To: Design
From: Engineering manager
Subject: Kick-off, solar paddle fish

Our school-kit and gift-shop customers want a summer science toy that children of eight and up build themselves and then play with in water. It is a floating toy fish with two paddle wheels, run by one AAA cell or by its solar panel. We plan 100,000 a year.

Targets:

- Built up, at most 220 mm long, 145 mm wide and 130 mm high with anything adjustable at its worst setting, so that it can turn in a household bowl.
- Swims in 40 mm of water. At most 170 g with its cell. It stays upright, and ripples 5 mm high don't come in.
- Supply 1.5 V, drive power 0.1 W. The cell is IEC R03, up to 10.5 mm across and 44.5 mm long.
- At least 0.1 m/s on the cell, and 8 hours from a fresh alkaline one.
- In full sun it also runs without the cell, with the sun on any side and 40° or more above the horizon.
- 14 mN·m at the paddles when they are blocked. Children will hold the wheels, and that must do no damage.
- The child can set it to swim in a curve.
- Built with one small cross-head screwdriver, with no soldering or liquid glue. No joint the child makes needs more than 20 N.
- EN 71-1 and EN IEC 62115. The cell is reached only with a tool, the door's screw stays with the door, and a reversed cell does no harm.
- Fresh water, splash and summer sun. It need not survive being sunk.

Factory cost, boxed and without the cell, should be under 3.50 dollars.

We mould and assemble in house. Our regular suppliers do rubber, turned parts, die castings, circuit boards, sheet metal, springs, stampings, vacuum forming, small motors and packaging.

The designer's answer:

## What the water and the sun ask for

Three cases size the toy: floating at 170 g, paddling on the panel alone, and a wheel held by a child.

I take a small brushed solar motor: 1.5 V, 0.1 W, 2,400 rpm free, 0.9 mN·m stalled. It draws 25 mA free and 190 mA stalled. A panel that fits on this toy gives about 50 mA in full sun. I estimate steady paddling at 1 mN·m on the axle, which is still to be tested. That costs 37 mA, so sunlight is the tight case.

## Choices that the 50 mA panel and the hull's balance settle

| Choice | Taken | Alternative | Why it loses |
|---|---|---|---|
| Motors | one, on a common axle | one per wheel, to steer | two idle at 2 × 25 = 50 mA, the whole panel |
| Reduction | crown gear, then spur gears, 21.3 to 1 | worm, same ratio | at about 40% efficiency the panel gives 1.2 mN·m, hardly more than paddling takes |
| Panel | aimed by hand on an arm | flat on the deck | 50 × sin 40° = 32 mA, under the 37 mA needed |
| Hull | tub 82 mm wide | slim fish, 50 mm wide | its metacentre is about 21 mm above the keel, and the centre of gravity about 30 mm: it capsizes |
| Choosing the source | changeover switch | board with diodes | a diode takes about 0.3 of 1.5 V, and the cost aim has no room for a board |

With one motor there is no steering by wheel speed, so the tail is a rudder set by hand.

## A tub that stays upright

The hull is 134 × 82 mm with round ends and 43 mm deep. Its waterplane is about 93 cm². The weight budget is 130 g; the pieces with an alkaline cell and leads add up to about 146 g. At 146 g it draws 17 mm: 93 cm² × 1.7 cm, less the rounded bilge, is about 150 cm³. At the 170 g limit it draws 19 mm.

The waterplane's second moment over the volume is 4.4 × 10⁶ / 146,000 = 30 mm. With the centre of buoyancy 9 mm up, the metacentre lies 39 mm above the keel. The motor stands shaft up, with its can no higher than the waterline, which keeps the weight low.

The axle crosses the hull in two notches whose bottoms are 28 mm above the keel. They clear the water by 11 mm, and by 9 mm at 170 g.

## From 2,400 rpm to a paddle stroke

The gears are module 0.5: 9 teeth into a crown of 36, then 9 into 48. The paddles turn at 2,400 / 21.3 = 112 rpm free.

| At the axle | Working | Result |
|---|---|---|
| Stalled, on the cell | 0.9 × 21.3 × 0.75 | 14.4 mN·m |
| Most the panel gives | 0.9 × 25/165 × 21.3 × 0.75 | 2.2 mN·m |
| One spur stage only, on the panel | 0.9 × 25/165 × 5.33 × 0.87 | 0.6 mN·m, too little |

At stall the last mesh carries 14.4 / 12 = 1.2 N. On a 3 mm face that bends the nylon teeth to about 1.2 / (3 × 0.5 × 0.25) = 3 MPa, and wet nylon yields at about 40. The load is light enough for moulded teeth and for a 2 mm axle running in plain moulded seats of 2.2 mm. Ball bearings would add cost and rust.

The seats open upward and downward in turn, so they trap the axle without a bearing cap. The arms carry it out to 45.5 mm from the middle, about 10 mm short of each wheel's web.

The wheels are 82 mm across and dip 27 mm. With twelve blades, four or five are always in the water, which keeps the pull even. Each wheel pushes on a hexagonal hub, so it can't slip round.

## Aiming the panel

A C-shaped clip holds the arm on a 3.2 mm bar, and a 6 mm ball carries the panel holder. The ball turns freely and leans 55° through a slot between its jaws. The clip's grip is estimated at 10 N a side: 2 × 10 N × 0.2 × 1.6 mm gives about 6 mN·m of friction. The panel and its holder, with the arm level, need about 0.085 N × 34 mm = 3 mN·m.

## Cell, switch and three posts

There is no board. Plus is common. The switch joins the motor's minus to the cell or to the panel.

Leads 1 mm across meet at three posts, where push-in caps trap their bare ends, so the child needs no solder. The metal liners lie 0.9 mm down in the posts, and an object laid across them makes no short. Shoulders beside the cell's plus contact stop a reversed cell's flat end from touching. The panel's leads hang in a loop, which gives slack for folding and turning.

The cell door hooks under the case at one end and is held at the other by a captive screw.

## Materials and processes at 100,000 a year

| Pieces | Material | Process | What it asks |
|---|---|---|---|
| Hull, terminal caps | PP | injection moulding | draft; hull wall 1.4 mm |
| Gearbox case, motor cover, hubs, wheels, fin cover, eye support, tail, battery case, terminal lid, battery cover, panel holder | ABS | injection moulding | mostly 1.2 mm walls, thick places cored out |
| Motor pinion, axle gear, support arm | acetal | injection moulding | gates clear of running faces |
| Crown gear | PA6 | injection moulding | 0.2 mm more end play, as wet nylon swells |
| Axle, gear pin | stainless steel 304 | turned or headed from wire, knurled | plain round shapes |
| Cell contacts | brass, nickel plated | stamping | flat |
| Cell spring | spring steel, nickel plated | coiling | |
| Lead tabs | phosphor bronze, tinned | stamping and folding | one bend |

Nylon meets acetal in both meshes, a pair that wears less than either plastic on itself.

The cost aim decides the hull's process. A vacuum-formed tub has cheaper tools, but it can't form the battery ribs, the spigot tubes, the motor socket or the tail socket. Each would become another piece to make and fix. One moulding includes them all.

Bought: motor, panel, slide switch, three tubular rivets as post liners, eyes, four 2.2 × 6.5 screws and the captive one.

## What the factory builds and what the child builds

The factory fits the axle, gears and hubs in their case and the pinion on the motor. It also fits the contacts, switch, soldered leads and staked lid of the battery module, solders the leads to the motor and to the panel's tabs, and winds the captive screw into the door.

The child then:

1. puts in the motor and screws on its cover;
2. pushes the gearbox into the hull until both sides click;
3. pushes in the battery module;
4. adds the face, fin cover, tail and wheels;
5. slides the panel into its holder, clamps its two leads with screws, and joins all the leads under the caps;
6. fits the cell and its door;
7. snaps on the arm and panel.

The wheels, caps and tail pull off again by hand. Changing the cell takes one screw.

## Check against the memo

| Target | Verdict |
|---|---|
| 220 × 145 × 130 mm | met: about 200 with the tail straight, 130, and at most 122 with the panel at any angle |
| 40 mm of water | met: the blades reach 27 mm down |
| 170 g | met: about 146 g |
| Upright; 5 mm ripples | about 8 mm clear of the water at 170 g with the bow 2° down, but the heel with the panel leaned sideways must still be worked out; balance to be tested, as the centre of gravity is an estimate |
| 1.5 V, 0.1 W | met: the motor is rated so, and paddling takes 1.5 V × 37 mA = 0.06 W |
| Cell up to 10.5 × 44.5 mm | met: the bay is about 11.3 mm wide, and 48.3 mm between contacts leaves the spring 3.8 mm |
| 0.1 m/s | to be tested; at 112 × (1 − 1/14.4) = 104 rpm the blade tips move at 0.45 m/s |
| 8 hours | to be tested; 1,000 mAh / 37 mA is 27 hours |
| Sun on any side, 40° high | aim met: 55° of lean for the 50° needed; running to be tested |
| 14 mN·m blocked | torque not shown: 14.4 is 3% over, on an assumed 75% efficiency; if it measures short, the motor must be stronger; the pressed joints and the motor's heating to be tested |
| Swims in a curve | to be tested: about 13 mm of the tail is in the water |
| One screwdriver, no solder or liquid glue | met; the eyes are self-adhesive |
| 20 N joints | to be tested |
| EN 71-1, EN IEC 62115 | to be tested; the door needs a tool and its screw is captive |
| Fresh water, splash, summer sun | open: UV-stabilised ABS and PP must be specified, then sun and splash tested with the unsealed motor |
| 3.50 dollars | not costed; served by the single motor, plain bearings, no board and the one-piece hull |

Weak spots I accept:

- The last gear mesh has a contact ratio of only about 1.16 with the bearings' play taken up.
- The motor has a splash collar but no seal.
- The switch has no off position in sunlight. The panel setting is off only in the shade.
- Without the cell the stern rides higher, and the rudder bites less.

One I don't accept: a 20 N push on the middle post bends the terminal lid to about 34 MPa, near what ABS takes. The lid needs a rib or a support under that post before release.

design.py (build123d, millimetres) builds the pieces and their assembly, and ends with product, the parts list, where each made piece names the folder of its shop programs. Its other words: bodies: what moves as one, the first standing still; joins: how the copies of a body hold; joints: a tree, each at 0 in the pose drawn; after: joints that move first; holds_by: the pair that keeps a setting, or hand, or load; lifts_off: kept on by its weight, or free to be pulled out; stops: copies that meet at the end of a range; couples: gears, screws, belts and cables; cables: drawn only; order: each copy with the way it comes from, and how far; show: about six seconds of the product at work; set: formed after fitting; yearly: how many are made in a year; spec: the ratings, loads, sizes and flows of such a product; turn: leaves its place by turning; drives: what moves each axis; balances: it walks, flies, swims or balances. Part 1 of 2:

FILE: design.py
"""Solar paddle fish: a floating toy with two paddle wheels, run by one AAA cell or by its solar panel."""
from math import acos, cos, pi, radians, sin, sqrt, tan

from build123d import *


# All mouldings
WALL = 1.2
DRAFT, ROUND_DRAFT = 0.6, 1
PLAY = 0.2  # running fits, on the diameter
GRIP = 0.2  # push fits, on the diameter: taken up by crush ribs, or by a wall that springs
CRUSH_RIB_D = 0.9
LIGHT_GRIP = 0.02  # under a knurl, which stands 0.05 proud
LEAD_IN, EDGE_R, ROOT_R = 0.3, 0.5, 0.4
SIDES = (1, -1)  # port, starboard

# Tapping screws ST2.2
SCREW_D, SCREW_L, SCREW_HEAD_D, SCREW_HEAD_H = 2.2, 6.5, 4.2, 1.8
SCREW_POINT_L, SCREW_POINT_ANGLE = 1.8, 26.5
PILOT_D, CLEAR_D, COUNTERBORE_D = 1.7, 2.4, 4.6
CAPTIVE_L, CAPTIVE_NECK_D, CAPTIVE_NECK_L, CAPTIVE_HOLE_D = 8, 1.5, 2.5, 1.8  # the battery cover's screw is wound through its hole once, and stays

# Paddle wheels and axle
OVERALL_W, OVERALL_H = 130, 105
WHEEL_R, WHEEL_W, WHEEL_X = 41, 13.5, 56.5
BLADES, BLADE_T, BLADE_CORNER, BLADE_BLEND = 12, 1.5, 4, 1
RING_R, RING_T = 20.5, 1.3
BOSS_D, BOSS_IN, BOSS_OUT = 13.6, 1.5, OVERALL_W / 2 - WHEEL_X  # the bosses give the overall width
HUB_AF, HUB_L, HUB_CORE_D = 9.4, 7.5, 4.4
HUB_END = OVERALL_W / 2 - WALL
AXLE_D, AXLE_L, AXLE_Z = 2, 124, WHEEL_R
AXLE_END_D, AXLE_END_L, AXLE_STEP_L = 1.7, 6, 0.4  # the knurled ends pass through the gear without touching it
HUB_KNURL_L, GEAR_KNURL_L = 5, 8

# Gears, module 0.5: 9 into a crown of 36, 9 into 48, together 21.3 to 1
MODULE, PRESSURE_ANGLE, BACKLASH, SHIFT = 0.5, 20, 0.06, 0.3
PINION_TEETH, CROWN_TEETH, GEAR_TEETH = 9, 36, 48
PINION_TIP_R, CROWN_PINION_TIP_R, GEAR_TIP_R = 2.8, 2.9, 12.4  # the last mesh has a contact ratio of 1.16 with both bearings' play taken up
MOTOR_Y = -MODULE * (PINION_TEETH + GEAR_TEETH) / 2
CROWN_RADII, CROWN_TIP, CROWN_ROOT = (8.8, 9.4, 10), 2, 2.95  # tip and root from the motor's axis
CROWN_PINION_L, GEAR_FACE, GEAR_X, GEAR_HUB_D, GEAR_HUB_L = 4.2, 3, 3, 4.6, 11.4
CROWN_SWELL = 0.2  # more end play, for nylon that gets wet
PINION_L, PINION_Z, PINION_BORE = 4, -12, 1.95  # on the motor shaft's knurl
PIN_D, PIN_L, PIN_HEAD_D, PIN_HEAD_H, PIN_HOLE_D = 1.5, 14.5, 2.6, 0.7, 1.48

# Motor, 300 size; its front face from the axle, its lugs and armature from that face
MOTOR_D, MOTOR_L, MOTOR_SHAFT_D, MOTOR_SHAFT_L, MOTOR_Z = 24.4, 12, 2, 6, -14
MOTOR_NOSE_D, MOTOR_NOSE_L, MOTOR_LUG_W, MOTOR_LUG_Z = 6.2, 1.2, 3, -10.5
ARMATURE_D, ARMATURE_Z = 16, (-2, -9)
POCKET_D = MOTOR_D + PLAY
POCKET_OUT_D, POCKET_RIM = POCKET_D + 2 * WALL + 0.4, -21
EAR_X, EAR_D, EAR_H, SCREW_BOSS_D = 16.5, 6.8, 4.5, 5
FOOT_D, CUP_DEPTH = 7, POCKET_RIM - MOTOR_Z + MOTOR_L
MOTOR_LUG_Y, LEAD_WELL_Y = 14.8, 15.3  # the leads rise in a well, so that the cover is a closed cup up to its rim

# Gearbox case, from the axle
BOX_X, BOX_Y, BOX_BOTTOM, BOX_TOP, BOX_SILL = 18, (-21, 9), -11, 3, -3
NOSE_TOP, NOSE_END = 11, -18
CHEEK_X, WELL_R, WELL_TOP, WELL_SHOULDER_Y = 5.9, 12.8, 9, (5, 8)
WELL_OUT_R, WELL_OUT_W = WELL_R + WALL - 0.1, 2 * (CHEEK_X + WALL + 0.15)
BEAM_W, BEAM_TOP, BEAM_END, BEAM_ROOF_END, BEAM_EDGE_R, GUSSET_X = 8.2, 4, 45.5, 39.5, 1.3, (19.5, 25)
SLEEVE_D, SLEEVE_LEDGE, SLEEVE_X = 4.6, -1.2, (BOX_X - 1.8, BOX_X + 0.4)
FLANGE_X, FLANGE_R = 41.4, 5.5
LATCH_ARM_W, LATCH_ARM_L = 7, 11.4
LATCH_Z, LATCH_W, LATCH_BARB, WALL_STOP_X = -11.1, 4.4, 0.75, 39.2  # each flange latches under a ledge of the hull
CATCH_Y, CATCH_FOOT_Z, CATCH_Z, CATCH_W, CATCH_H, CATCH_BARB = (14.1, -28.2), (0, BOX_BOTTOM), 6, 5, 2.8, 0.7  # aft and front, for the fin cover
DRAIN_D, WELL_DRAIN, COLLAR_H = 1.8, (-4.6, 1.2), 1  # splash leaves the gear well, and a collar keeps it from the motor's bearing

# Hull, from the axle; it draws 17 mm and floats 2 degrees bow down, with its notches 11 mm above the water and the tail 13 mm in it
HULL_R, HULL_WALL, HULL_DRAFT, BILGE_R, BILGE_STEP = 41, 1.4, 1.2, 9, 0.25
BOW_Y, STERN_Y, RIM_Z, KEEL_Z = -47, 87, 12, -31
FLOOR_Z = KEEL_Z + HULL_WALL
NOTCH_TOP_W, LEDGE_W = 11.6, 6
RIB_T, RIB_X, RIB_FRONT, RIB_TOP, RIB_CORNER, RIB_PLAY = 0.8, 12.5, 13, 5, 2, 0.15
SOCKET_H, SOCKET_SUNK = 2.2, 0.3
SPIGOT_D, SPIGOT_L, SPIGOT_Y, SPIGOT_GRIP = 8, 7, 7, 0.4  # two under the battery bay push into tubes on the long ribs
BOW_PAD_W, BOW_PAD_T = 16.2, 0.5
TAIL_Y, TAIL_SOCKET_D, TAIL_SOCKET_H = 90, 7, 6
TAIL_SLIT_W = 1  # lets the socket spring and grip the tail's pin

# Face, from the top of the bow
EYE_X, EYE_Z, DRUM_D, DRUM_FRONT, DRUM_BACK = 16.2, 17.3, 28.6, -3, 6.3
EYE_D, EYE_T, PUPIL_D, PUPIL_T = 20.5, 0.9, 13, 0.4
MOUTH_D, MOUTH_HOLE_D, MOUTH_Z, MOUTH_T = 19, 10.5, -5.5, 3.8
SADDLE_Z, SADDLE_R, CHIN_X, LEG_X, LEG_W, LEG_L, LEG_FRONT = 15, 2.3, 7, 14, 4, 12, 2.5
LIP_BARB, LIP_BARB_ANGLE = 0.65, 40

# Fin cover, from the axle
HOOD_Y, HOOD_EDGE_Z, HOOD_CREST, HOOD_CROWN_R = (-37, 21), 15.5, (-11, 29.5), 110
TAB_Y, TAB_CORNER = (-15, 6), 1.5
LOOP_W, LOOP_T, LOOP_BAR = 9, 1.5, 2.5  # two sprung loops under the hood click over the gearbox's catches
FIN_T, FIN_TIP_R, FIN_BLEND = 1.9, 6, 1.5
FIN_EDGE = [(-35, 23), (-32.5, 32), (-26, 39), (-16, 44), (-4, 48.3), (17, 54.5)]
FIN_HEEL = (20.3, 22)

# Tail, from the top of its socket
TAIL_T, TAIL_PIN_D, TAIL_PIN_L, KNUCKLE_D, KNUCKLE_H = 1.6, 4.4, 5.5, 6.2, 10
TAIL_FRONT = 3.9
TAIL_CORE_D = 2  # cores out pin and knuckle
TAIL_CORNERS = [(TAIL_FRONT, -43, 3), (62, -26, 5), (35, 5, 9), (52, 47, 4.5)]  # aft, up, radius; the blade reaches down to the keel

# Battery module, from the bottom of the bay's front face
MODULE_Y, MODULE_Z = 48, -4.5
BAY_X, BAY_W, BAY_H, BAY_CORNER = 32, 14, 17.1, 3
TERMINAL_X, TERMINAL_L, TERMINAL_H, TERMINAL_CORNER = 21.5, 23.5, 15, 4
CELL_D, CELL_L, CELL_Z, CELL_PLUS_X = 10.3, 44.3, 11.5, -21.5  # AAA, IEC R03
SPRING_D, SPRING_WIRE, SPRING_FITTED, SPRING_FREE, SPRING_COILS = 4.2, 0.4, 4, 7, 4  # its end coil lies within the 4.3 mm minus terminal of IEC R03
CONTACT_T, CONTACT_W, CONTACT_H, CONTACT_HOLE_D, CONTACT_HOLE_Z = 0.5, 6, 13, 1.2, 2.4
BARB_W, BARB_Y, KEEPER_Z = 6.6, 5, 5.8  # the barbs bite into the shoulders; the keepers end below the cell
SHOULDER = 0.65  # stands proud beside each contact, so that a reversed cell's flat end can't reach the plus one
CELL_MINUS_X = CELL_PLUS_X + CELL_L
CONTACT_X = (CELL_MINUS_X + SPRING_FITTED, CELL_PLUS_X)  # the faces toward the cell
ROOM_X = (CELL_PLUS_X - CONTACT_T - 0.2, CONTACT_X[0] + CONTACT_T + 0.2)
CRADLE_X, WIRE_SLOT_X, WIRE_SLOT_W = 13, 6, 2.4
CASE_DRAINS = [(0, -10), (0, BAY_W / 2)]
PEGS, PEG_D, PEG_POST_D = [(17, -18.5), (11, -3.2), (-16.5, -3.8), (-17, -18.5)], 1.8, 3.3
PEG_HEAD_D, PEG_HEAD_H = 2.6, 1.3  # as staked
POST_PITCH, POST_Y, POST_D, POST_H = 12, -14, 6.8, 6.3
POSTS_X = (-POST_PITCH, 0, POST_PITCH)  # red, blue, black
LINER_SUNK = 1.2  # no metal laid across the posts reaches the liners
LINER_D, LINER_T, LINER_L, LINER_FLANGE_D, LINER_FLARE_D = 4, 0.3, POST_H + WALL - LINER_SUNK, 5.8, 4.7  # tubular rivet DIN 7340, 7 long before it is set
CAP_D, CAP_H, CAP_FLUTES, WIRE_D = 7.8, 3.9, 8, 1
CAP_STEM_D, CAP_STEM_L, CAP_STEM_TAPER, CAP_NOTCH, CAP_NOTCH_ANGLE = 2.9, 5.5, 2, 0.9, 90
SWITCH_Y, SWITCH_Z, SWITCH_L, SWITCH_H, SWITCH_DEPTH, SWITCH_PITCH = -8.5, 8, 11.5, 5.8, 5, 3
SWITCH_FACE = TERMINAL_X - WALL - 0.2
KNOB_W, KNOB_L, KNOB_TRAVEL, WINDOW_W = 3.5, 4.5, 3, 8.4
COVER_T, COVER_SEAM, COVER_SCREW_X, COVER_SEAT_Z, COVER_TAB_W, COVER_TAB_Z = 1.3, 0.4, -27, 15.3, 6, 16
COVER_END, COVER_NECK_X = ROOM_X[1] + WALL - 0.1, ROOM_X[0] - 2.5
COVER_EAR_T, COVER_HOOK_L = 1.1, 1.7
COVER_RIB_T, COVER_RIB_H, COVER_NECK_RIB_W, COVER_NECK_RIB_H = 1.15, 2.4, 6, 1.2
LEAD_NOTCH_W, LEAD_NOTCH_L, LEAD_PITCH = 5, 3.6, 1.4
BAR_D, BAR_Y, BAR_Z, BRACKET_X, BRACKET_T, BRACKET_R, BRACKET_FOOT_Z = 3.2, 20, 26, 4.3, 1.3, 2.4, 8

# Support arm, from the hinge bar; its length brings the panel's top edge to the overall height
ARM_L, ARM_W, ARM_T, ARM_NECK_D, BALL_D = 24.4, 4.2, 4, 3.2, 6
CLIP_D, CLIP_W, CLIP_THROAT, CLIP_GRIP = 6, 8, 2.6, 0.24
CLIP_EYE_Y, CLIP_EYE_D, CLIP_WAIST = 3.4, 3, 1.8  # the jaws spring from an eye above the bar: 10 N on it at 0.6% strain, 1.2% as they snap on
ARM_POCKET_Y, ARM_RIB_Y, BALL_CORE_D = 7.5, 12.5, 1.6

# Panel holder and panel, from the ball
HOLDER_L, HOLDER_W, HOLDER_Y, HOLDER_Z, HOLDER_RIM = 57, 26.5, 5, 5, 9.5
HOLDER_FLOOR = HOLDER_Z + WALL
PANEL_L, PANEL_W, PANEL_BOARD_T, PANEL_T = 53.5, 23.8, 0.8, 2.6
PANEL_X = -HOLDER_L / 2 + WALL + 0.1 + PANEL_L / 2
JAW_GAP, JAW_R, JAW_W, JAW_BELOW, JAW_THROAT, BALL_GRIP = 4, 4.3, 6, 2.2, 5.3, 0.3
LUG_X, LUG_L, LUG_REACH, LUG_T, LUG_RAMP_L, LUG_RAMP_H = 14, 4.5, 1.1, 1.3, 1.8, 0.8
PANEL_Z = HOLDER_FLOOR + 0.25  # it slides in on the floor; the sprung tabs lift it against the lugs
LUG_Z = PANEL_Z + PANEL_BOARD_T
TONGUE_W, TONGUE_L, TONGUE_BARB = 12, 9, 0.8
CLAMP_X, CLAMP_Y, CLAMP_BOSS_D, CLAMP_BOSS_Z = -23.5, 7, 6.8, -3.3
STAND_X, STAND_Y, STAND_Z, SPARE_BOSS_X, SPARE_BOSS_D = 4, (12, 17), -1, 17, 4.4

# Lead tab, from the hole in which its screw's point sits: a hairpin that the seated screw squeezes 0.7 mm against the panel, with 2 N
TAB_T, TAB_W, TAB_HOLE_D, TAB_FOLD_X, TAB_FOLD_R, TAB_LEAF_L = 0.25, 3.6, 1, 5.5, 0.5, 6
TAB_FOLD, TAB_FREE = 175, 7  # degrees as it sits, and how much further it stands open when free
TAB_HEEL_X, TAB_TAIL_L, TAB_TAIL_W, TAB_EDGE_R = -3, 4, 2, 0.3
TAB_H = (TAB_FOLD_R + TAB_T) * (1 - cos(radians(TAB_FOLD))) + TAB_LEAF_L * sin(radians(TAB_FOLD))
TAB_Z, TAB_LIFT = PANEL_Z - TAB_H, 0.6  # the screw lifts it so far off the floor of its pocket
CLAMP_SEAT_Z = TAB_Z - SCREW_L + SCREW_POINT_L - (SCREW_D - TAB_HOLE_D) / 2 / tan(radians(SCREW_POINT_ANGLE))

WHEEL_ANGLE, ARM_LEAN, PANEL_TILT, TAIL_SWING = 5, 16, 40, 45


def level(z, way=1):
    """A sketch plane at height z that looks up or down; x runs the same way on both."""
    return Plane((0, 0, z), x_dir=(1, 0, 0), z_dir=(0, 0, way))


def pad(x, y, z, corner=0, draft=DRAFT, mode=Mode.ADD):
    """A drafted block between two x and two y: full size at z[0], narrower at z[1]."""
    way = 1 if z[1] > z[0] else -1
    with BuildPart() as block:
        with BuildSketch(level(z[0], way)):
            with Locations((sum(x) / 2, way * sum(y) / 2)):
                Rectangle(abs(x[1] - x[0]), abs(y[1] - y[0]))
        extrude(amount=abs(z[1] - z[0]), taper=draft)
        if corner:
            fillet(block.edges().group_by(Axis.Z)[1], corner)
    add(block.part, mode=mode)


def boss(at, d, z, draft=ROUND_DRAFT, mode=Mode.ADD):
    """A drafted round: diameter d at z[0], narrower at z[1]."""
    height, base = abs(z[1] - z[0]), (Align.CENTER, Align.CENTER, Align.MIN)
    with Locations(Plane((*at, z[0]), x_dir=(1, 0, 0), z_dir=(0, 0, z[1] - z[0]))):
        if draft:
            Cone(d / 2, d / 2 - height * tan(radians(draft)), height, align=base, mode=mode)
        else:
            Cylinder(d / 2, height, align=base, mode=mode)


def mouth(at, d, z, way):
    """The lead-in of a hole of diameter d that runs from height z along way."""
    boss(at, d + 2 * LEAD_IN, (z, z + way * (LEAD_IN + 0.1)), draft=45, mode=Mode.SUBTRACT)


def crush_ribs(radius, z, start=0, at=(0, 0), grip=GRIP, draft=2):
    """Three ribs that stand half the grip over a mating radius at z[0], and sink toward z[1]."""
    for angle in (radians(start + 120 * k) for k in range(3)):
        reach = radius + (grip - CRUSH_RIB_D) / 2
        boss((at[0] + reach * cos(angle), at[1] + reach * sin(angle)), CRUSH_RIB_D, z, draft=draft)


def web(outline, x, parting, mode=Mode.ADD):
    """An upright plate with a (y, z) outline between two x, drafted both ways from the height of the parting."""
    (x0, x1), box = sorted(x), outline.bounding_box()
    low, high = min(box.min.Y, parting) - 1, max(box.max.Y, parting) + 1
    below, above = ((parting - low) * tan(radians(DRAFT)), (high - parting) * tan(radians(DRAFT)))
    with BuildPart() as plate:
        extrude(Plane.YZ.offset(x0 - 1) * outline, amount=x1 - x0 + 2, dir=(1, 0, 0))
        with BuildSketch(Plane.XZ):
            Polygon((x0, parting), (x0 + below, low), (x1 - below, low), (x1, parting), (x1 - above, high), (x0 + above, high), align=None)
        extrude(amount=100, both=True, mode=Mode.INTERSECT)
    add(plate.part, mode=mode)


def about(middle, size):
    return middle - size / 2, middle + size / 2


def sided(side, *xs):
    return tuple(side * x for x in xs)


def half_tooth(teeth, shift, r, thinner=BACKLASH):
    """Half the angle of an involute tooth at radius r."""
    alpha, pitch_r = radians(PRESSURE_ANGLE), MODULE * teeth / 2
    there = acos(min(pitch_r * cos(alpha) / r, 1))
    return (MODULE * (pi / 2 + 2 * shift * tan(alpha)) - thinner) / (2 * pitch_r) + tan(alpha) - alpha - tan(there) + there


def spur(teeth, shift, tip_r, thinner=BACKLASH):
    """The outline of an involute gear with a tooth on +x."""
    root_r = MODULE * (teeth / 2 - 1.25 + shift)
    start_r = max(root_r, MODULE * teeth / 2 * cos(radians(PRESSURE_ANGLE)))
    radii = [start_r + (tip_r - start_r) * k / 3 for k in range(4)]
    polar = lambda r, angle: (r * cos(angle), r * sin(angle))
    flanks = [[polar(r, side * half_tooth(teeth, shift, r, thinner)) for r in radii] for side in SIDES]
    feet = [polar(root_r - 0.2, side * half_tooth(teeth, shift, start_r, thinner)) for side in SIDES]
    with BuildSketch() as tooth:
        with BuildLine():
            for flank in flanks:
                Spline(flank)
            ThreePointArc(flanks[0][-1], (tip_r, 0), flanks[1][-1])
            Polyline(flanks[0][0], *feet, flanks[1][0])
        make_face()
    with BuildSketch() as gear:
        Circle(root_r)
        with PolarLocations(0, teeth):
            add(tooth.sketch)
    return gear.sketch


def hull_plan(inset):
    with BuildSketch(level(RIM_Z, -1)) as plan:
        with Locations((0, -(BOW_Y + STERN_Y) / 2)):
            SlotOverall(STERN_Y - BOW_Y - 2 * inset, 2 * (HULL_R - inset), rotation=90)
    return plan.sketch


def tub(inset, bottom):
    """The hull's body, or the room in it: so far inside the rim's outline, and down to that height."""
    with BuildPart() as body:
        extrude(hull_plan(inset), amount=RIM_Z - bottom, taper=HULL_DRAFT)
        fillet(body.edges().group_by(Axis.Z)[0], BILGE_R - inset)
    return body.part


def notch():
    """Side view of the notches in which the gearbox's arms lie."""
    half = [(BEAM_W / 2, BOX_SILL), (NOTCH_TOP_W / 2, RIM_Z), (NOTCH_TOP_W, RIM_Z), (NOTCH_TOP_W, RIM_Z + 1)]
    with BuildSketch(Plane.YZ) as outline:
        Polygon(*half, *((-y, z) for y, z in reversed(half)), align=None)
        fillet([v for v in outline.vertices() if abs(abs(v.X) - NOTCH_TOP_W / 2) < 0.01], 1.5)
    return outline.sketch


def hull_ribs():
    """The battery module stands on their low parts, between the high ones, and its spigots push into the two tubes."""
    root = RIB_T + 2 * (RIB_TOP - KEEL_Z) * tan(radians(DRAFT))
    lean = (TERMINAL_H + MODULE_Z - KEEL_Z) * tan(radians(DRAFT)) - RIB_PLAY  # ribs and module lean alike
    cross_y = (MODULE_Y + lean - root, MODULE_Y + lean)
    with BuildPart() as ribs:
        pad(about(0, 2 * HULL_R), cross_y, (KEEL_Z, MODULE_Z))
        for side in SIDES:
            pad(sided(side, TERMINAL_X - lean, HULL_R + 1), cross_y, (KEEL_Z, RIB_TOP))
            pad(about(side * RIB_X, root), (RIB_FRONT, STERN_Y), (KEEL_Z, MODULE_Z))
            pad(about(side * RIB_X, root), (MODULE_Y + BAY_W - lean, STERN_Y), (KEEL_Z, RIB_TOP))
        corners = [e for e in ribs.edges().group_by(Axis.Z)[-1] if e.length < root and abs(e.center().X) < BAY_X and e.center().Y < STERN_Y - 1]
        fillet(corners, RIB_CORNER)
        for at in ((side * RIB_X, MODULE_Y + SPIGOT_Y) for side in SIDES):
            boss(at, SPIGOT_D + 2 * RIB_T + 0.8, (KEEL_Z, MODULE_Z), draft=DRAFT)
            boss(at, SPIGOT_D, (MODULE_Z, MODULE_Z - SPIGOT_L), draft=0, mode=Mode.SUBTRACT)
            boss(at, SPIGOT_D, (MODULE_Z - SPIGOT_L, KEEL_Z), draft=DRAFT, mode=Mode.SUBTRACT)
            mouth(at, SPIGOT_D, MODULE_Z, -1)
    return ribs.part


def make_hull():
    with BuildPart() as room:
        add(tub(HULL_WALL, FLOOR_Z))
        add(hull_ribs(), mode=Mode.SUBTRACT)
    with BuildPart() as hull:
        # The sides end in a small step where the bilge begins
        add(tub(BILGE_STEP, KEEL_Z))
        extrude(hull_plan(0), amount=RIM_Z - KEEL_Z - BILGE_R, taper=HULL_DRAFT)
        # Ledges under the notches, on which the gearbox latches
        for side in SIDES:
            pad(sided(side, HULL_R - HULL_WALL, FLANGE_X - 0.1), about(0, LEDGE_W), (BOX_SILL, LATCH_Z + 0.1))
        # Flat for the mouth, and the tail's socket
        with BuildSketch(Plane.XZ.offset(-BOW_Y + BOW_PAD_T)):
            with Locations((0, RIM_Z)):
                SlotOverall(BOW_PAD_W - 2 * MOUTH_Z, BOW_PAD_W, rotation=90)
            split(bisect_by=Plane.XZ.offset(-RIM_Z), keep=Keep.TOP)
        extrude(amount=-2)
        with BuildSketch(Plane.YZ):
            Polygon((BOW_Y - BOW_PAD_T, RIM_Z), (BOW_Y - 2, RIM_Z), (BOW_Y - 2, RIM_Z - 15), (BOW_Y - BOW_PAD_T + 15 * tan(radians(DRAFT)), RIM_Z - 15), align=None)
        extrude(amount=BOW_PAD_W, both=True, mode=Mode.SUBTRACT)
        boss((0, TAIL_Y), TAIL_SOCKET_D, (RIM_Z, RIM_Z - TAIL_SOCKET_H))
        pad(about(0, TAIL_PIN_D + 1), (STERN_Y - 1, TAIL_Y), (RIM_Z, RIM_Z - TAIL_SOCKET_H))
        boss((0, TAIL_Y), TAIL_PIN_D - GRIP, (RIM_Z, RIM_Z - TAIL_SOCKET_H), draft=0, mode=Mode.SUBTRACT)
        mouth((0, TAIL_Y), TAIL_PIN_D - GRIP, RIM_Z, -1)
        pad(about(0, TAIL_SLIT_W), (TAIL_Y, TAIL_Y + TAIL_SOCKET_D), (RIM_Z - TAIL_SOCKET_H, RIM_Z), mode=Mode.SUBTRACT)
        add(room.part, mode=Mode.SUBTRACT)
        extrude(notch(), amount=HULL_R + 1, both=True, mode=Mode.SUBTRACT)
        # Socket for the motor cover's foot, with four gussets
        boss((0, MOTOR_Y), FOOT_D + 2 * WALL, (FLOOR_Z, FLOOR_Z + SOCKET_H))
        with BuildSketch(level(FLOOR_Z)):
            with Locations((0, MOTOR_Y)):
                for angle in (45, -45):
                    Rectangle(2 * FOOT_D, 1, rotation=angle)
        extrude(amount=SOCKET_H - 0.6)
        boss((0, MOTOR_Y), FOOT_D, (FLOOR_Z - SOCKET_SUNK, FLOOR_Z + SOCKET_H), draft=0, mode=Mode.SUBTRACT)
        mouth((0, MOTOR_Y), FOOT_D, FLOOR_Z + SOCKET_H, -1)
    return hull.part


def well_outline(r, top):
    """Side view of the well round the axle gear."""
    with BuildSketch() as outline:
        with BuildLine():
            CenterArc((0, 0), r, -110, 110)
            start = (r * cos(radians(110)), -r * sin(radians(110)))
            Polyline((r, 0), (r - top * tan(radians(DRAFT)) * (1 if r > WELL_R else -1), top), (start[0], top), start)
        make_face()
    return outline.sketch


def axle_slot(x, way):
    """Half a plain bearing for the 2 mm axle, open upward or downward."""
    seat, reach = AXLE_D + PLAY, 6
    with BuildSketch(Plane.YZ.offset(min(x))) as slot:
        Circle(seat / 2)
        Polygon((-seat / 2, 0), (seat / 2, 0), (seat / 2 + 0.1, way * reach), (-seat / 2 - 0.1, way * reach), align=None)
    extrude(slot.sketch, amount=abs(x[1] - x[0]), dir=(1, 0, 0), mode=Mode.SUBTRACT)


def sleeve_outline(play):
    """Round on top and square underneath."""
    r = SLEEVE_D / 2 + play
    with BuildSketch() as outline:
        with BuildLine():
            CenterArc((0, 0), r, 0, 180)
            Polyline((-r, 0), (-r, SLEEVE_LEDGE - play), (r, SLEEVE_LEDGE - play), (r, 0))
        make_face()
    return outline.sketch


def gearbox_room():
    """All that is open from above in the gearbox case."""
    over, floor, deep = NOSE_TOP + 1, BOX_BOTTOM + WALL, MOTOR_Z + WALL
    lean = (over - BOX_TOP) * tan(radians(DRAFT))
    inset = WALL - 0.1 + (BOX_TOP - BOX_BOTTOM) * tan(radians(DRAFT)) - lean
    with BuildPart() as room:
        pad(about(0, 2 * (BOX_X - inset)), (BOX_Y[0] + inset, BOX_Y[1] - inset), (over, floor), corner=1.2)
        boss((0, MOTOR_Y), POCKET_D, (over, deep))
        for side in SIDES:
            pad(sided(side, CHEEK_X - 0.2, CHEEK_X + WALL + 0.2), (MOTOR_Y - POCKET_D, BOX_Y[1]), (MOTOR_Z, over + 1), mode=Mode.SUBTRACT)
            pad(sided(side, SLEEVE_X[0] - WALL - 0.3, BOX_X + 1), about(0, BEAM_W), (BOX_BOTTOM, over + 1), mode=Mode.SUBTRACT)
        web(well_outline(WELL_R, over), about(0, 2 * CHEEK_X + 0.1), over)
        boss((0, MOTOR_Y), MOTOR_NOSE_D + 2 * WALL, (deep, deep + COLLAR_H), mode=Mode.SUBTRACT)
    return room.part


def gearbox_channel(side):
    """The hollow under one arm of the gearbox case."""
    inner = about(0, BEAM_W - 2 * WALL)
    with BuildPart() as channel:
        pad(sided(side, SLEEVE_X[0] - 0.2, BEAM_END + 1), inner, (BOX_BOTTOM, BOX_SILL))
        pad(sided(side, SLEEVE_X[0] - 0.2, SLEEVE_X[1] + 0.2), about(0, SLEEVE_D + 0.3), (BOX_BOTTOM, SLEEVE_LEDGE))
        pad(sided(side, SLEEVE_X[1] + WALL, BEAM_ROOF_END - WALL), inner, (BOX_BOTTOM, BEAM_TOP - WALL))
    return channel.part


def gearbox_beam(side):
    with BuildPart() as beam:
        pad(sided(side, BOX_X - 0.5, BEAM_END), about(0, BEAM_W), (BOX_BOTTOM, BEAM_TOP))
        fillet(beam.edges().group_by(Axis.Z)[-1].filter_by(Axis.X), BEAM_EDGE_R)
    return beam.part


def hull_latch(side):
    """The flange hangs outside the hull's wall and springs its barb under the ledge; two stops hold the wall out against it."""
    tip, back = FLANGE_X - LATCH_BARB, FLANGE_X + WALL / 2
    barb = [(FLANGE_X, BOX_SILL), (FLANGE_X - 0.1, LATCH_Z), (tip, LATCH_Z), (tip, LATCH_Z - 0.5), (back - 0.3, LATCH_Z - 2.7), (back, LATCH_Z - 2.7), (back, BOX_SILL)]
    stop = [(WALL_STOP_X - 3, BOX_SILL), (WALL_STOP_X, BOX_SILL), (WALL_STOP_X - 0.05, BOX_SILL - 1.2), (WALL_STOP_X - 1.2, BOX_SILL - 2.8), (WALL_STOP_X - 2.5, BOX_SILL - 2.8)]
    with BuildSketch() as flange:
        with Locations((0, BOX_SILL)):
            Circle(FLANGE_R)
        with Locations((0, BOX_SILL - LATCH_ARM_L / 2)):
            RectangleRounded(LATCH_ARM_W, LATCH_ARM_L, 2)
    with BuildPart() as latch:
        web(flange.sketch, sided(side, FLANGE_X, FLANGE_X + WALL), BOX_SILL)
        for outline, y, width in ((barb, 0, LATCH_W), *((stop, wall * (BEAM_W - WALL) / 2, WALL - 0.2) for wall in SIDES)):
            with BuildSketch(Plane.XZ.offset(y)):
                Polygon(*((side * x, z) for x, z in outline), align=None)
            extrude(amount=width / 2, both=True)
    return latch.part


def cover_catch(way, y, foot):
    """A rib on the gearbox's aft or front wall that ends in a barb, square below and ramped above."""
    lean, top = (CATCH_Z - foot) * tan(radians(DRAFT)), CATCH_Z + CATCH_H
    corners = [(-WALL, foot), (-lean, foot), (0, CATCH_Z), (CATCH_BARB, CATCH_Z), (CATCH_BARB, CATCH_Z + 0.6), (-0.4, top), (-WALL, top)]
    with BuildSketch() as outline:
        Polygon(*((y + way * out, z) for out, z in corners), align=None)
    return outline.sketch


def make_gearbox_case():
    with BuildPart() as case:
        # Box, round nose, gear well and motor pocket
        pad(about(0, 2 * BOX_X), BOX_Y, (BOX_BOTTOM, BOX_TOP), corner=2.5)
        boss((0, MOTOR_Y), POCKET_OUT_D, (BOX_BOTTOM, NOSE_TOP))
        pad(about(0, 2 * BOX_X), (NOSE_END, BOX_Y[1]), (NOSE_TOP + 1, BOX_TOP), draft=3, mode=Mode.SUBTRACT)
        web(well_outline(WELL_OUT_R, WELL_TOP), about(0, WELL_OUT_W), BOX_BOTTOM)
        with BuildSketch(Plane.YZ):
            Polygon((-WELL_R / 2, BOX_TOP), (WELL_SHOULDER_Y[0], BOX_TOP), (WELL_SHOULDER_Y[1], WELL_TOP + 1), (-WELL_R / 2, WELL_TOP + 1), align=None)
        extrude(amount=BOX_X, both=True, mode=Mode.SUBTRACT)
        boss((0, MOTOR_Y), POCKET_OUT_D, (BOX_BOTTOM, POCKET_RIM))
        for way, y, foot in zip(SIDES, CATCH_Y, CATCH_FOOT_Z):
            web(cover_catch(way, y, foot), about(0, CATCH_W), foot)
        for side in SIDES:
            # Screw boss for the motor cover
            boss((side * EAR_X, MOTOR_Y), SCREW_BOSS_D, (BOX_BOTTOM, POCKET_RIM))
            boss((side * EAR_X, MOTOR_Y), SCREW_BOSS_D, (BOX_BOTTOM, BOX_BOTTOM + WALL))
            pad(sided(side, POCKET_D / 2, EAR_X), about(MOTOR_Y, 3), (BOX_BOTTOM, POCKET_RIM))
            boss((side * EAR_X, MOTOR_Y), PILOT_D + 0.1, (POCKET_RIM, BOX_BOTTOM - 0.5), mode=Mode.SUBTRACT)
            mouth((side * EAR_X, MOTOR_Y), PILOT_D + 0.1, POCKET_RIM, 1)
            # Arm with its gussets and the sill on which the fin cover stands
            add(gearbox_beam(side))
            with BuildSketch(Plane.XZ):
                Polygon(*((side * x, z) for x, z in [(GUSSET_X[0], BOX_BOTTOM), (GUSSET_X[1], BOX_SILL), (BEAM_END + 1, BOX_SILL), (BEAM_END + 1, BOX_BOTTOM)]), align=None)
            extrude(amount=BEAM_W, both=True, mode=Mode.SUBTRACT)
            pad(sided(side, SLEEVE_X[0] - 0.1, SLEEVE_X[1] + 0.1), (TAB_Y[0] - 2, TAB_Y[1] + 0.8), (BEAM_TOP + 1, BOX_SILL), mode=Mode.SUBTRACT)
            add(gearbox_channel(side), mode=Mode.SUBTRACT)
            pad(sided(side, BEAM_ROOF_END, BEAM_END + 1), about(0, BEAM_W - 2 * WALL - 0.2), (BEAM_TOP, BOX_SILL), mode=Mode.SUBTRACT)
            add(hull_latch(side))
            # Sleeve over the axle, on which the fin cover's tab is located
            extrude(Plane.YZ.offset(side * sum(SLEEVE_X) / 2) * sleeve_outline(0), amount=(SLEEVE_X[1] - SLEEVE_X[0]) / 2 + 0.3, both=True)
        add(gearbox_room(), mode=Mode.SUBTRACT)
        # The axle's bearings open up and down in turn, so that they trap it
        axle_slot(about(0, 2 * SLEEVE_X[0]), 1)
        for side in SIDES:
            axle_slot(sided(side, SLEEVE_X[0], BEAM_ROOF_END + 0.5), -1)
            axle_slot(sided(side, FLANGE_X - 0.5, BEAM_END), 1)
        # Seats of the motor and of the gear pin
        boss((0, MOTOR_Y), POCKET_D + 0.15, (POCKET_RIM, MOTOR_Z), mode=Mode.SUBTRACT)
        mouth((0, MOTOR_Y), POCKET_D + 0.15, POCKET_RIM, 1)
        boss((0, MOTOR_Y), MOTOR_NOSE_D + 0.1, (MOTOR_Z, MOTOR_Z + WALL + COLLAR_H), draft=0, mode=Mode.SUBTRACT)
        boss(WELL_DRAIN, DRAIN_D, (-WELL_OUT_R, 1 - WELL_R), draft=0, mode=Mode.SUBTRACT)
        with BuildSketch(Plane.YZ):
            with Locations((MOTOR_Y, 0)):
                Circle(PIN_HOLE_D / 2)
        extrude(amount=CHEEK_X + 2 * WALL, both=True, mode=Mode.SUBTRACT)
    return case.part


def lead_well():
    """Takes the motor's lugs, which keep it from turning, and leads their wires up to the cover's rim."""
    with BuildPart() as well:
        pad(about(0, MOTOR_LUG_W + PLAY + 0.1), (MOTOR_D / 4, LEAD_WELL_Y), (0, -CUP_DEPTH))
    return well.part


def make_motor_cover():
    """Origin: the middle of its rim."""
    inside, foot = -CUP_DEPTH, FLOOR_Z - POCKET_RIM
    with BuildPart() as cover:
        boss((0, 0), POCKET_OUT_D - 0.2, (0, inside - WALL))
        fillet(cover.edges().sort_by(Axis.Z)[0], 1)
        boss((0, 0), FOOT_D - PLAY / 2, (inside - WALL, foot), draft=DRAFT)
        chamfer(cover.edges().sort_by(Axis.Z)[0], LEAD_IN)
        crush_ribs(FOOT_D / 2, (inside - WALL, foot + LEAD_IN + 0.1), 90, grip=SPIGOT_GRIP)
        pad(about(0, MOTOR_LUG_W + PLAY + 2 * WALL), (MOTOR_D / 4, LEAD_WELL_Y + WALL), (0, inside - WALL), corner=1)
        for side in SIDES:
            boss((side * EAR_X, 0), EAR_D, (0, -EAR_H))
            pad(sided(side, POCKET_D / 2, EAR_X), about(0, 4.5), (0, -EAR_H))
            boss((side * EAR_X, 0), COUNTERBORE_D + 0.1, (-EAR_H, -WALL), mode=Mode.SUBTRACT)
            boss((side * EAR_X, 0), CLEAR_D, (0, -WALL), draft=0, mode=Mode.SUBTRACT)
        boss((0, 0), POCKET_D + 0.1, (0, inside), mode=Mode.SUBTRACT)
        mouth((0, 0), POCKET_D + 0.1, 0, -1)
        boss((0, 0), FOOT_D - 2 * WALL, (inside, foot + WALL), mode=Mode.SUBTRACT)
        add(lead_well(), mode=Mode.SUBTRACT)
    return cover.part


def make_motor():
    """Bought. Origin: the middle of its front face."""
    with BuildPart() as motor:
        boss((0, 0), MOTOR_D, (0, -MOTOR_L), draft=0)
        fillet(motor.edges().sort_by(Axis.Z)[-1], 0.8)
        boss((0, 0), MOTOR_NOSE_D, (0, MOTOR_NOSE_L), draft=0)
        boss((0, 0), 4.2, (-MOTOR_L, -MOTOR_L - 0.6), draft=0)
        pad(about(0, MOTOR_LUG_W), (MOTOR_D / 2 - 1, MOTOR_LUG_Y), about(MOTOR_LUG_Z, 2), draft=0)
        boss((0, 0), MOTOR_SHAFT_D + 0.04, (MOTOR_NOSE_L, 1 - MOTOR_L), draft=0, mode=Mode.SUBTRACT)
        boss((0, 0), ARMATURE_D + 2 * PLAY, (ARMATURE_Z[0] + PLAY, ARMATURE_Z[1] - PLAY), draft=0, mode=Mode.SUBTRACT)
    return motor.part


def make_motor_rotor():
    with BuildPart() as rotor:
        boss((0, 0), MOTOR_SHAFT_D, (1.05 - MOTOR_L, MOTOR_SHAFT_L), draft=0)
        chamfer(rotor.edges().sort_by(Axis.Z)[-1], 0.2)
        boss((0, 0), ARMATURE_D, ARMATURE_Z, draft=0)
    return rotor.part


def make_motor_pinion():
    with BuildPart() as pinion:
        extrude(spur(PINION_TEETH, SHIFT, PINION_TIP_R), amount=PINION_L)
        boss((0, 0), PINION_BORE, (0, PINION_L), draft=0, mode=Mode.SUBTRACT)
        mouth((0, 0), PINION_BORE - 0.2, 0, 1)
    return pinion.part


def crown_tooth():
    """At each radius the tooth is the rack that the motor pinion rolls on there."""
    sections = []
    for r in CROWN_RADII:
        rolling_r = r * PINION_TEETH / CROWN_TEETH
        slope = tan(acos(MODULE * PINION_TEETH / 2 * cos(radians(PRESSURE_ANGLE)) / rolling_r))
        half = rolling_r * (pi / PINION_TEETH - half_tooth(PINION_TEETH, SHIFT, rolling_r)) - BACKLASH
        tip, root = (half + (h - rolling_r) * slope for h in (CROWN_TIP, CROWN_ROOT))
        with BuildSketch(Plane.YZ.offset(r)) as section:
            Polygon((-root, -CROWN_ROOT), (root, -CROWN_ROOT), (tip, -CROWN_TIP), (-tip, -CROWN_TIP), align=None)
        sections.append(section.sketch)
    with BuildPart() as tooth:
        loft(sections, ruled=True)
    return tooth.part


def make_crown_gear():
    """Axis z; origin where the motor's axis crosses it."""
    ends, teeth = (-GEAR_HUB_L / 2, GEAR_HUB_L / 2 - CROWN_SWELL), about(GEAR_X, CROWN_PINION_L)
    with BuildPart() as crown:
        boss((0, 0), 2 * CROWN_RADII[-1] + 0.6, (-CROWN_ROOT, -CROWN_ROOT - WALL))
        boss((0, 0), 4, (-CROWN_ROOT - WALL, ends[0]))
        with PolarLocations(0, CROWN_TEETH, start_angle=180 / CROWN_TEETH):
            add(crown_tooth())
        boss((0, 0), 2 * CROWN_PINION_TIP_R + 0.3, (-CROWN_ROOT, teeth[0]))
        extrude(level(teeth[0]) * spur(PINION_TEETH, SHIFT, CROWN_PINION_TIP_R, thinner=0), amount=CROWN_PINION_L, dir=(0, 0, 1))
        boss((0, 0), 3.5, (teeth[1], ends[1]))
        boss((0, 0), PIN_D + PLAY, ends, draft=0, mode=Mode.SUBTRACT)
    return crown.part


def make_axle_gear():
    """Axis z; origin in the middle of its hub. Its teeth give all the backlash of the mesh."""
    ends, faces = about(0, GEAR_HUB_L), about(GEAR_X, GEAR_FACE)
    with BuildPart() as gear:
        extrude(level(faces[0]) * spur(GEAR_TEETH, -SHIFT, GEAR_TIP_R, thinner=2 * BACKLASH), amount=GEAR_FACE, dir=(0, 0, 1))
        for face, floor, end in zip(faces, about(GEAR_X, WALL), ends):
            boss((0, 0), 2 * GEAR_TIP_R - 5, (face, floor), draft=5, mode=Mode.SUBTRACT)
            boss((0, 0), GEAR_HUB_D, (floor, end))
            fillet([e for e in gear.edges().filter_by(GeomType.CIRCLE) if abs(e.center().Z - floor) < 0.01], ROOT_R)
        boss((0, 0), AXLE_D - LIGHT_GRIP, ends, draft=0, mode=Mode.SUBTRACT)
        mouth((0, 0), AXLE_D - LIGHT_GRIP, ends[1], -1)
    return gear.part


def make_gear_pin():
    """Origin under its head; knurled there."""
    with BuildPart() as pin:
        boss((0, 0), PIN_D, (0, -PIN_L), draft=0)
        chamfer(pin.edges().sort_by(Axis.Z)[0], 0.2)
        boss((0, 0), PIN_HEAD_D, (0, PIN_HEAD_H), draft=0)
        fillet(pin.edges().sort_by(Axis.Z)[-1], 0.25)
    return pin.part


def axle_profile():
    """The radius and height of each corner, from one end to the other."""
    end, r = AXLE_L / 2, AXLE_END_D / 2
    half = [(AXLE_D / 2, end - AXLE_END_L - AXLE_STEP_L), (r, end - AXLE_END_L), (r, end - LEAD_IN), (r - LEAD_IN, end), (0, end)]
    return [(x, -z) for x, z in reversed(half)] + half


def make_axle():
    """Knurled under the gear, and on its thinner ends under both hubs."""
    with BuildPart() as axle:
        with BuildSketch(Plane.XZ):
            Polygon(*axle_profile(), align=None)
        revolve(axis=Axis.Z)
    return axle.part


def make_axle_hub():
    """Origin: the middle of its open, inner end."""
    depth = AXLE_L / 2 - HUB_END + HUB_L
    with BuildPart() as hub:
        with BuildSketch():
            RegularPolygon((HUB_AF - PLAY / 2) / 2, 6, major_radius=False)
        extrude(amount=HUB_L, taper=DRAFT)
        chamfer(hub.edges().group_by(Axis.Z)[-1], 0.5)
        crush_ribs(HUB_AF / 2, (0, HUB_L - WALL), 90)
        with BuildSketch():
            RegularPolygon(HUB_AF / 2 - WALL, 6, major_radius=False)
            Circle(HUB_CORE_D / 2, mode=Mode.SUBTRACT)
            with PolarLocations(HUB_AF / 4, 3, start_angle=30):
                Rectangle(HUB_AF / 2, 1.1, mode=Mode.SUBTRACT)
        extrude(amount=HUB_L - WALL, taper=DRAFT, mode=Mode.SUBTRACT)
        boss((0, 0), AXLE_END_D - LIGHT_GRIP, (0, depth), draft=0, mode=Mode.SUBTRACT)
        mouth((0, 0), AXLE_END_D - LIGHT_GRIP, 0, 1)
    return hub.part


def make_paddle_wheel():
    """Axis z, pointing outboard; origin in the middle of its web."""
    depth = BOSS_IN + BOSS_OUT - WALL
    with BuildSketch() as outline:
        with Locations(((WHEEL_R + RING_R - 0.5) / 2, 0)):
            Rectangle(WHEEL_R - RING_R + 0.5, WHEEL_W)
        fillet(outline.vertices().group_by(Axis.X)[-1], BLADE_CORNER)
    with BuildPart() as blade:
        web(outline.sketch, about(0, BLADE_T), 0)
        fillet([e for e in blade.edges() if abs(e.center().X) > 0.1 and e.center().Y > RING_R and abs(e.center().Z) > 0.1], EDGE_R)
        # Blend into the ring
        with BuildSketch():
            toe, heel = (BLADE_T / 2 + BLADE_BLEND, RING_R - 0.15), (BLADE_T / 2 - 0.1, RING_R + BLADE_BLEND)
            with BuildLine():
                for side in SIDES:
                    RadiusArc((side * toe[0], toe[1]), (side * heel[0], heel[1]), side * 1.5 * BLADE_BLEND)
                Line(heel, (-heel[0], heel[1]))
                Polyline(toe, (toe[0], RING_R - 0.6), (-toe[0], RING_R - 0.6), (-toe[0], toe[1]))
            make_face()
        extrude(amount=WHEEL_W / 2, both=True, taper=DRAFT)
    with BuildPart() as wheel:
        for way in SIDES:
            boss((0, 0), 2 * RING_R, (0, way * WHEEL_W / 2))
            boss((0, 0), 2 * (RING_R - RING_T) + 0.2, (way * WHEEL_W / 2, way * RING_T / 2), mode=Mode.SUBTRACT)
        boss((0, 0), BOSS_D, (0, BOSS_OUT))
        fillet(wheel.edges().sort_by(Axis.Z)[-1], 0.8)
        boss((0, 0), BOSS_D, (0, -BOSS_IN))
        fillet([e for e in wheel.edges().filter_by(GeomType.CIRCLE) if abs(abs(e.center().Z) - RING_T / 2) < 0.01], ROOT_R)
        with PolarLocations(0, BLADES):
            add(blade.part)
        with BuildSketch(level(-BOSS_IN)):
            RegularPolygon(HUB_AF / 2 + (depth - HUB_L) * tan(radians(DRAFT)), 6, major_radius=False)
        extrude(amount=depth, taper=DRAFT, mode=Mode.SUBTRACT)
        with BuildSketch(level(-BOSS_IN)):
            RegularPolygon(HUB_AF / 2 + LEAD_IN, 6, major_radius=False)
        extrude(amount=2 * LEAD_IN, taper=45, mode=Mode.SUBTRACT)
    return wheel.part


def hood(inset):
    """The fin cover's outer body down to the sill, or with an inset the room inside it."""
    half, nose = BOX_X - inset, HOOD_Y[0] + BOX_X
    with BuildPart() as body:
        with BuildSketch(level(BOX_SILL)) as plan:
            with BuildLine():
                ThreePointArc((-half, nose), (0, nose - half), (half, nose))
                Polyline((half, nose), (half, HOOD_Y[1] - inset), (-half, HOOD_Y[1] - inset), (-half, nose))
            make_face()
            fillet(plan.vertices().group_by(Axis.Y)[-1], 2 - inset)
        extrude(amount=HOOD_CREST[1] + 5, taper=DRAFT)
        with Locations((0, HOOD_CREST[0], HOOD_CREST[1] - HOOD_CROWN_R)):
            Sphere(HOOD_CROWN_R - inset, rotation=(0, 90, 0), mode=Mode.INTERSECT)
        fillet(body.faces().filter_by(GeomType.SPHERE).edges(), 1.6 - inset)
    return body.part

def dorsal_fin():
    with BuildSketch() as outline:
        with BuildLine():
            Spline(FIN_EDGE)
            Polyline(FIN_EDGE[-1], FIN_HEEL, FIN_EDGE[0])
        make_face()
        fillet(outline.vertices().sort_by(Axis.Y)[-1], FIN_TIP_R)
    with BuildPart() as fin:
        web(outline.sketch, about(0, FIN_T), FIN_HEEL[1] - 1)
        fillet([e for e in fin.edges() if abs(e.center().X) > 0.1 and e.center().Z > FIN_HEEL[1] + 2], EDGE_R)
    return fin.part


def loop_windows():
    """The opening in each loop of the fin cover, aft and front."""
    with BuildPart() as windows:
        for y in CATCH_Y:
            pad(about(0, CATCH_W + 0.6), about(y, 4 * LOOP_T), (CATCH_Z - 0.1, CATCH_Z + CATCH_H + 0.5), draft=0)
    return windows.part


def make_fin_cover():
    with BuildPart() as cover:
        add(hood(0))
        add(dorsal_fin())
        fillet([e for e in cover.faces().filter_by(GeomType.SPHERE).edges().filter_by(GeomType.CIRCLE) if FIN_T / 4 < abs(e.center().X) < FIN_T], FIN_BLEND)
        add(hood(WALL), mode=Mode.SUBTRACT)
        # Only the two tabs reach down to the gearbox; they stand on its sills, astride the axle's sleeves
        with BuildSketch(mode=Mode.PRIVATE) as tab:
            Polygon((TAB_Y[0], BOX_SILL), (TAB_Y[1] - 1, BOX_SILL), (TAB_Y[1], HOOD_EDGE_Z), (TAB_Y[0] - 1, HOOD_EDGE_Z), align=None)
            fillet(tab.vertices().group_by(Axis.Y)[0], TAB_CORNER)
        with BuildSketch(Plane.YZ):
            with Locations((0, (HOOD_EDGE_Z + BOX_SILL - 1) / 2)):
                Rectangle(100, HOOD_EDGE_Z - BOX_SILL + 1)
            add(tab.sketch, mode=Mode.SUBTRACT)
            add(sleeve_outline(PLAY / 2))
            half = (SLEEVE_D + PLAY) / 2
            Polygon((half, SLEEVE_LEDGE), (-half, SLEEVE_LEDGE), (-half - 0.4, BOX_SILL), (half + 0.4, BOX_SILL), align=None)
        extrude(amount=BOX_X + 1, both=True, mode=Mode.SUBTRACT)
        # Two loops hang from the crown; a fingertip under the hood's aft edge pushes that one off its catch
        for way, y in zip(SIDES, CATCH_Y):
            crown = HOOD_CREST[1] - HOOD_CROWN_R + sqrt((HOOD_CROWN_R - WALL / 2) ** 2 - (y + way * LOOP_T / 2 - HOOD_CREST[0]) ** 2)
            pad(about(0, LOOP_W), (y - way * 0.1, y + way * (LOOP_T - 0.1)), (crown, CATCH_Z - LOOP_BAR))
        add(loop_windows(), mode=Mode.SUBTRACT)
    return cover.part


def leg_blanks():
    with BuildPart() as legs:
        with BuildSketch(level(0, -1)):
            with Locations(*((side * LEG_X, LEG_L / 2 - 4) for side in SIDES)):
                SlotOverall(LEG_L + 8, LEG_W, rotation=90)
        extrude(amount=DRUM_BACK + BOW_PAD_T, taper=DRAFT)
    return legs.part


def make_eye_support():
    """Lies face up: z points ahead from the bow's flat, y up from the rim."""
    front, back = -DRUM_FRONT - BOW_PAD_T, -DRUM_BACK - BOW_PAD_T
    eyes = [(side * EYE_X, EYE_Z) for side in SIDES]
    with BuildPart() as legs:
        add(leg_blanks())
        split(bisect_by=level(-LEG_FRONT - BOW_PAD_T), keep=Keep.BOTTOM)
        # The legs follow the inside of the bow and pinch it against the mouth
        with BuildSketch(level(-BOW_PAD_T - HULL_R)):
            inner, ramp = HULL_R - HULL_WALL + GRIP / 2, LEG_L - 3
            knee = inner - ramp * tan(radians(HULL_DRAFT))
            Polygon((inner, 0), (knee, -ramp), (knee - 1, -LEG_L - 1), (HULL_R + 9, -LEG_L - 1), (HULL_R + 9, 0), align=None)
        revolve(axis=Axis((0, 0, -BOW_PAD_T - HULL_R), (0, 1, 0)), mode=Mode.SUBTRACT)
    with BuildPart() as support:
        for eye in eyes:
            boss(eye, DRUM_D, (0, front))
        fillet(support.edges().group_by(Axis.Z)[-1], 1.5)
        for eye in eyes:
            boss(eye, DRUM_D, (0, back))
        with BuildSketch():
            half = [(CHIN_X, 0), (LEG_X - LEG_W / 2, 4.6), (LEG_X - LEG_W / 2, SADDLE_Z)]
            Polygon(*half, *((-x, y) for x, y in reversed(half)), align=None)
            with Locations((0, SADDLE_Z + 0.2)):
                Circle(SADDLE_R, mode=Mode.SUBTRACT)
        extrude(amount=WALL)
        add(legs.part)
        for eye in eyes:
            boss(eye, DRUM_D - 2 * WALL, (back, front - WALL - 0.2), mode=Mode.SUBTRACT)
        boss((0, MOUTH_Z), MOUTH_D, (0, MOUTH_T))
        boss((0, MOUTH_Z), MOUTH_HOLE_D, (MOUTH_T, 0), mode=Mode.SUBTRACT)
        fillet(support.edges().group_by(Axis.Z)[-1], 0.8)
        # The lips are cored out from behind
        with BuildSketch():
            with Locations((0, MOUTH_Z)):
                Circle(MOUTH_D / 2 - WALL - 0.1)
                Circle(MOUTH_HOLE_D / 2 + WALL + 0.1, mode=Mode.SUBTRACT)
        extrude(amount=MOUTH_T - WALL - 0.2, mode=Mode.SUBTRACT)
        # A barb behind the lower lip clicks under the round end of the bow's flat
        with BuildSketch(Plane(Pos(0, MOUTH_Z) * Rot(0, 0, -90 - LIP_BARB_ANGLE / 2) * Rot(90, 0, 0))):
            catch = (BOW_PAD_W + PLAY) / 2
            Polygon((catch, 0), (catch, -LIP_BARB), (catch + 0.3, -LIP_BARB), (MOUTH_D / 2, 0), align=None)
        revolve(axis=Axis((0, MOUTH_Z, 0), (0, 0, 1)), revolution_arc=LIP_BARB_ANGLE)
    return support.part


def make_eye():
    """Bought with its pupil, and with an adhesive back."""
    with BuildPart() as eye:
        boss((0, 0), EYE_D, (0, EYE_T), draft=0)
        fillet(eye.edges().sort_by(Axis.Z)[-1], 0.6)
    return eye.part


def make_pupil():
    with BuildPart() as pupil:
        boss((0, 0), PUPIL_D, (0, PUPIL_T), draft=0)
        fillet(pupil.edges().sort_by(Axis.Z)[-1], 0.25)
    return pupil.part


def make_tail():
    """Origin on the pin's axis, under the knuckle; the blade points along +y."""
    with BuildPart() as tail:
        with BuildSketch(Plane.YZ) as outline:
            Polygon((TAIL_FRONT, 1.5), *(c[:2] for c in TAIL_CORNERS), (1.5, KNUCKLE_H - 3), (1.5, 1.5), align=None)
            for y, z, r in TAIL_CORNERS:
                fillet(outline.vertices().sort_by_distance((y, z, 0))[0], r)
        extrude(amount=TAIL_T / 2, both=True)
        fillet(tail.faces().filter_by(Axis.X).edges(), EDGE_R)
        with BuildSketch(Plane.YZ) as knuckle:
            pin = TAIL_PIN_D / 2
            Polygon((0, -TAIL_PIN_L), (pin - LEAD_IN, -TAIL_PIN_L), (pin, LEAD_IN - TAIL_PIN_L), (pin, 0), (KNUCKLE_D / 2, 0), (KNUCKLE_D / 2, KNUCKLE_H), (0, KNUCKLE_H), align=None)
            fillet(knuckle.vertices().sort_by_distance((KNUCKLE_D, KNUCKLE_H, 0))[0], 2.5)
        revolve(axis=Axis.Z)
        boss((0, 0), TAIL_CORE_D, (-TAIL_PIN_L, KNUCKLE_H - 2.5), draft=DRAFT, mode=Mode.SUBTRACT)
    return tail.part


def bracket_outline():
    """Side view of the two cheeks that carry the hinge bar."""
    with BuildSketch() as outline:
        with BuildLine():
            eye = ThreePointArc(*((BAR_Y + BRACKET_R * cos(radians(a)), BAR_Z + BRACKET_R * sin(radians(a))) for a in (-25, 60, 150)))
            Polyline(eye @ 1, (BAY_W, BAY_H), (BAY_W - 1, BAY_H), (BAY_W - 1, BRACKET_FOOT_Z), eye @ 0)
        make_face()
    return outline.sketch


def bracket():
    with BuildPart() as cheeks:
        web(bracket_outline(), about(0, 2 * (BRACKET_X + BRACKET_T)), TERMINAL_H)
        pad(about(0, 2 * BRACKET_X + 0.2), (BAY_W - 2, BAR_Y + BAY_W), (0, BAR_Z + BAR_D), mode=Mode.SUBTRACT)
    return cheeks.part


def case_rooms():
    """The terminal room and the cell's bay, with all that stands in them left out."""
    middle, lid_z = BAY_W / 2, TERMINAL_H - WALL
    with BuildPart() as rooms:
        pad(about(0, 2 * (TERMINAL_X - WALL)), (WALL - TERMINAL_L, 0), (TERMINAL_H, WALL), corner=TERMINAL_CORNER - WALL)
        pad(ROOM_X, (WALL + 0.1, BAY_W - WALL - 0.1), (BAY_H, WALL))
        for at in PEGS:
            boss(at, PEG_POST_D, (WALL, lid_z), mode=Mode.SUBTRACT)
        for side, face in zip(SIDES, CONTACT_X):
            # Seat of the switch, cradles of the cell, and shoulders and keepers of its contacts
            pad((SWITCH_FACE - SWITCH_DEPTH - WALL, TERMINAL_X), [SWITCH_Y + side * (SWITCH_L / 2 + y) for y in (-WALL, WALL)], (WALL, SWITCH_Z + 2), mode=Mode.SUBTRACT)
            for wall in SIDES:
                pad(about(side * CRADLE_X, WALL), [middle + wall * y for y in (1.5, middle)], (WALL, CELL_Z - 2.5), mode=Mode.SUBTRACT)
                pad((face + side * 2, face - side * SHOULDER), [middle + wall * y for y in ((CONTACT_W + PLAY) / 2, middle)], (WALL, BAY_H), mode=Mode.SUBTRACT)
                pad((face - side * 0.1, face - side * 1.2), [middle + wall * y for y in (CONTACT_W / 2 - 1, middle)], (WALL, KEEPER_Z), mode=Mode.SUBTRACT)
            pad(about(side * WIRE_SLOT_X, WIRE_SLOT_W), (-1, 2), (BAY_H, WALL + 1))
        pad((SWITCH_FACE - SWITCH_DEPTH - 0.1, SWITCH_FACE + 0.1), about(SWITCH_Y, SWITCH_L + 0.25), (SWITCH_Z + 3, SWITCH_Z - SWITCH_H / 2))
        with BuildSketch(Plane.YZ):
            with Locations((middle, CELL_Z)):
                Circle(CELL_D / 2 + 0.02)
        extrude(amount=CRADLE_X + WALL, both=True)
    return rooms.part


def case_hollows():
    """The two ends of the bay, cored out from below."""
    across = (WALL + 0.2, BAY_W - WALL - 0.2)
    with BuildPart() as hollows:
        pad((ROOM_X[1] + WALL - 0.15, BAY_X - WALL - 0.1), across, (0, BAY_H + COVER_T - WALL), corner=0.7)
        pad((WALL + 0.2 - BAY_X, ROOM_X[0] - WALL + 0.15), across, (0, COVER_SEAT_Z - WALL), corner=1.6)
        boss((COVER_SCREW_X, BAY_W / 2), SCREW_BOSS_D - 0.4, (COVER_SEAT_Z, COVER_SEAT_Z - CAPTIVE_L - 0.6), mode=Mode.SUBTRACT)
    return hollows.part


def case_windows():
    """One for the switch's knob, and one through which the cover hooks under the roof of the bay's port end."""
    with BuildPart() as windows:
        pad((SWITCH_FACE, TERMINAL_X + 1), about(SWITCH_Y, WINDOW_W), (TERMINAL_H, SWITCH_Z - SWITCH_H / 2 + 0.5))
        pad((ROOM_X[1] - 1, COVER_END + COVER_SEAM), about(BAY_W / 2, COVER_TAB_W + 0.5), (BAY_H, COVER_TAB_Z - 0.5))
    return windows.part
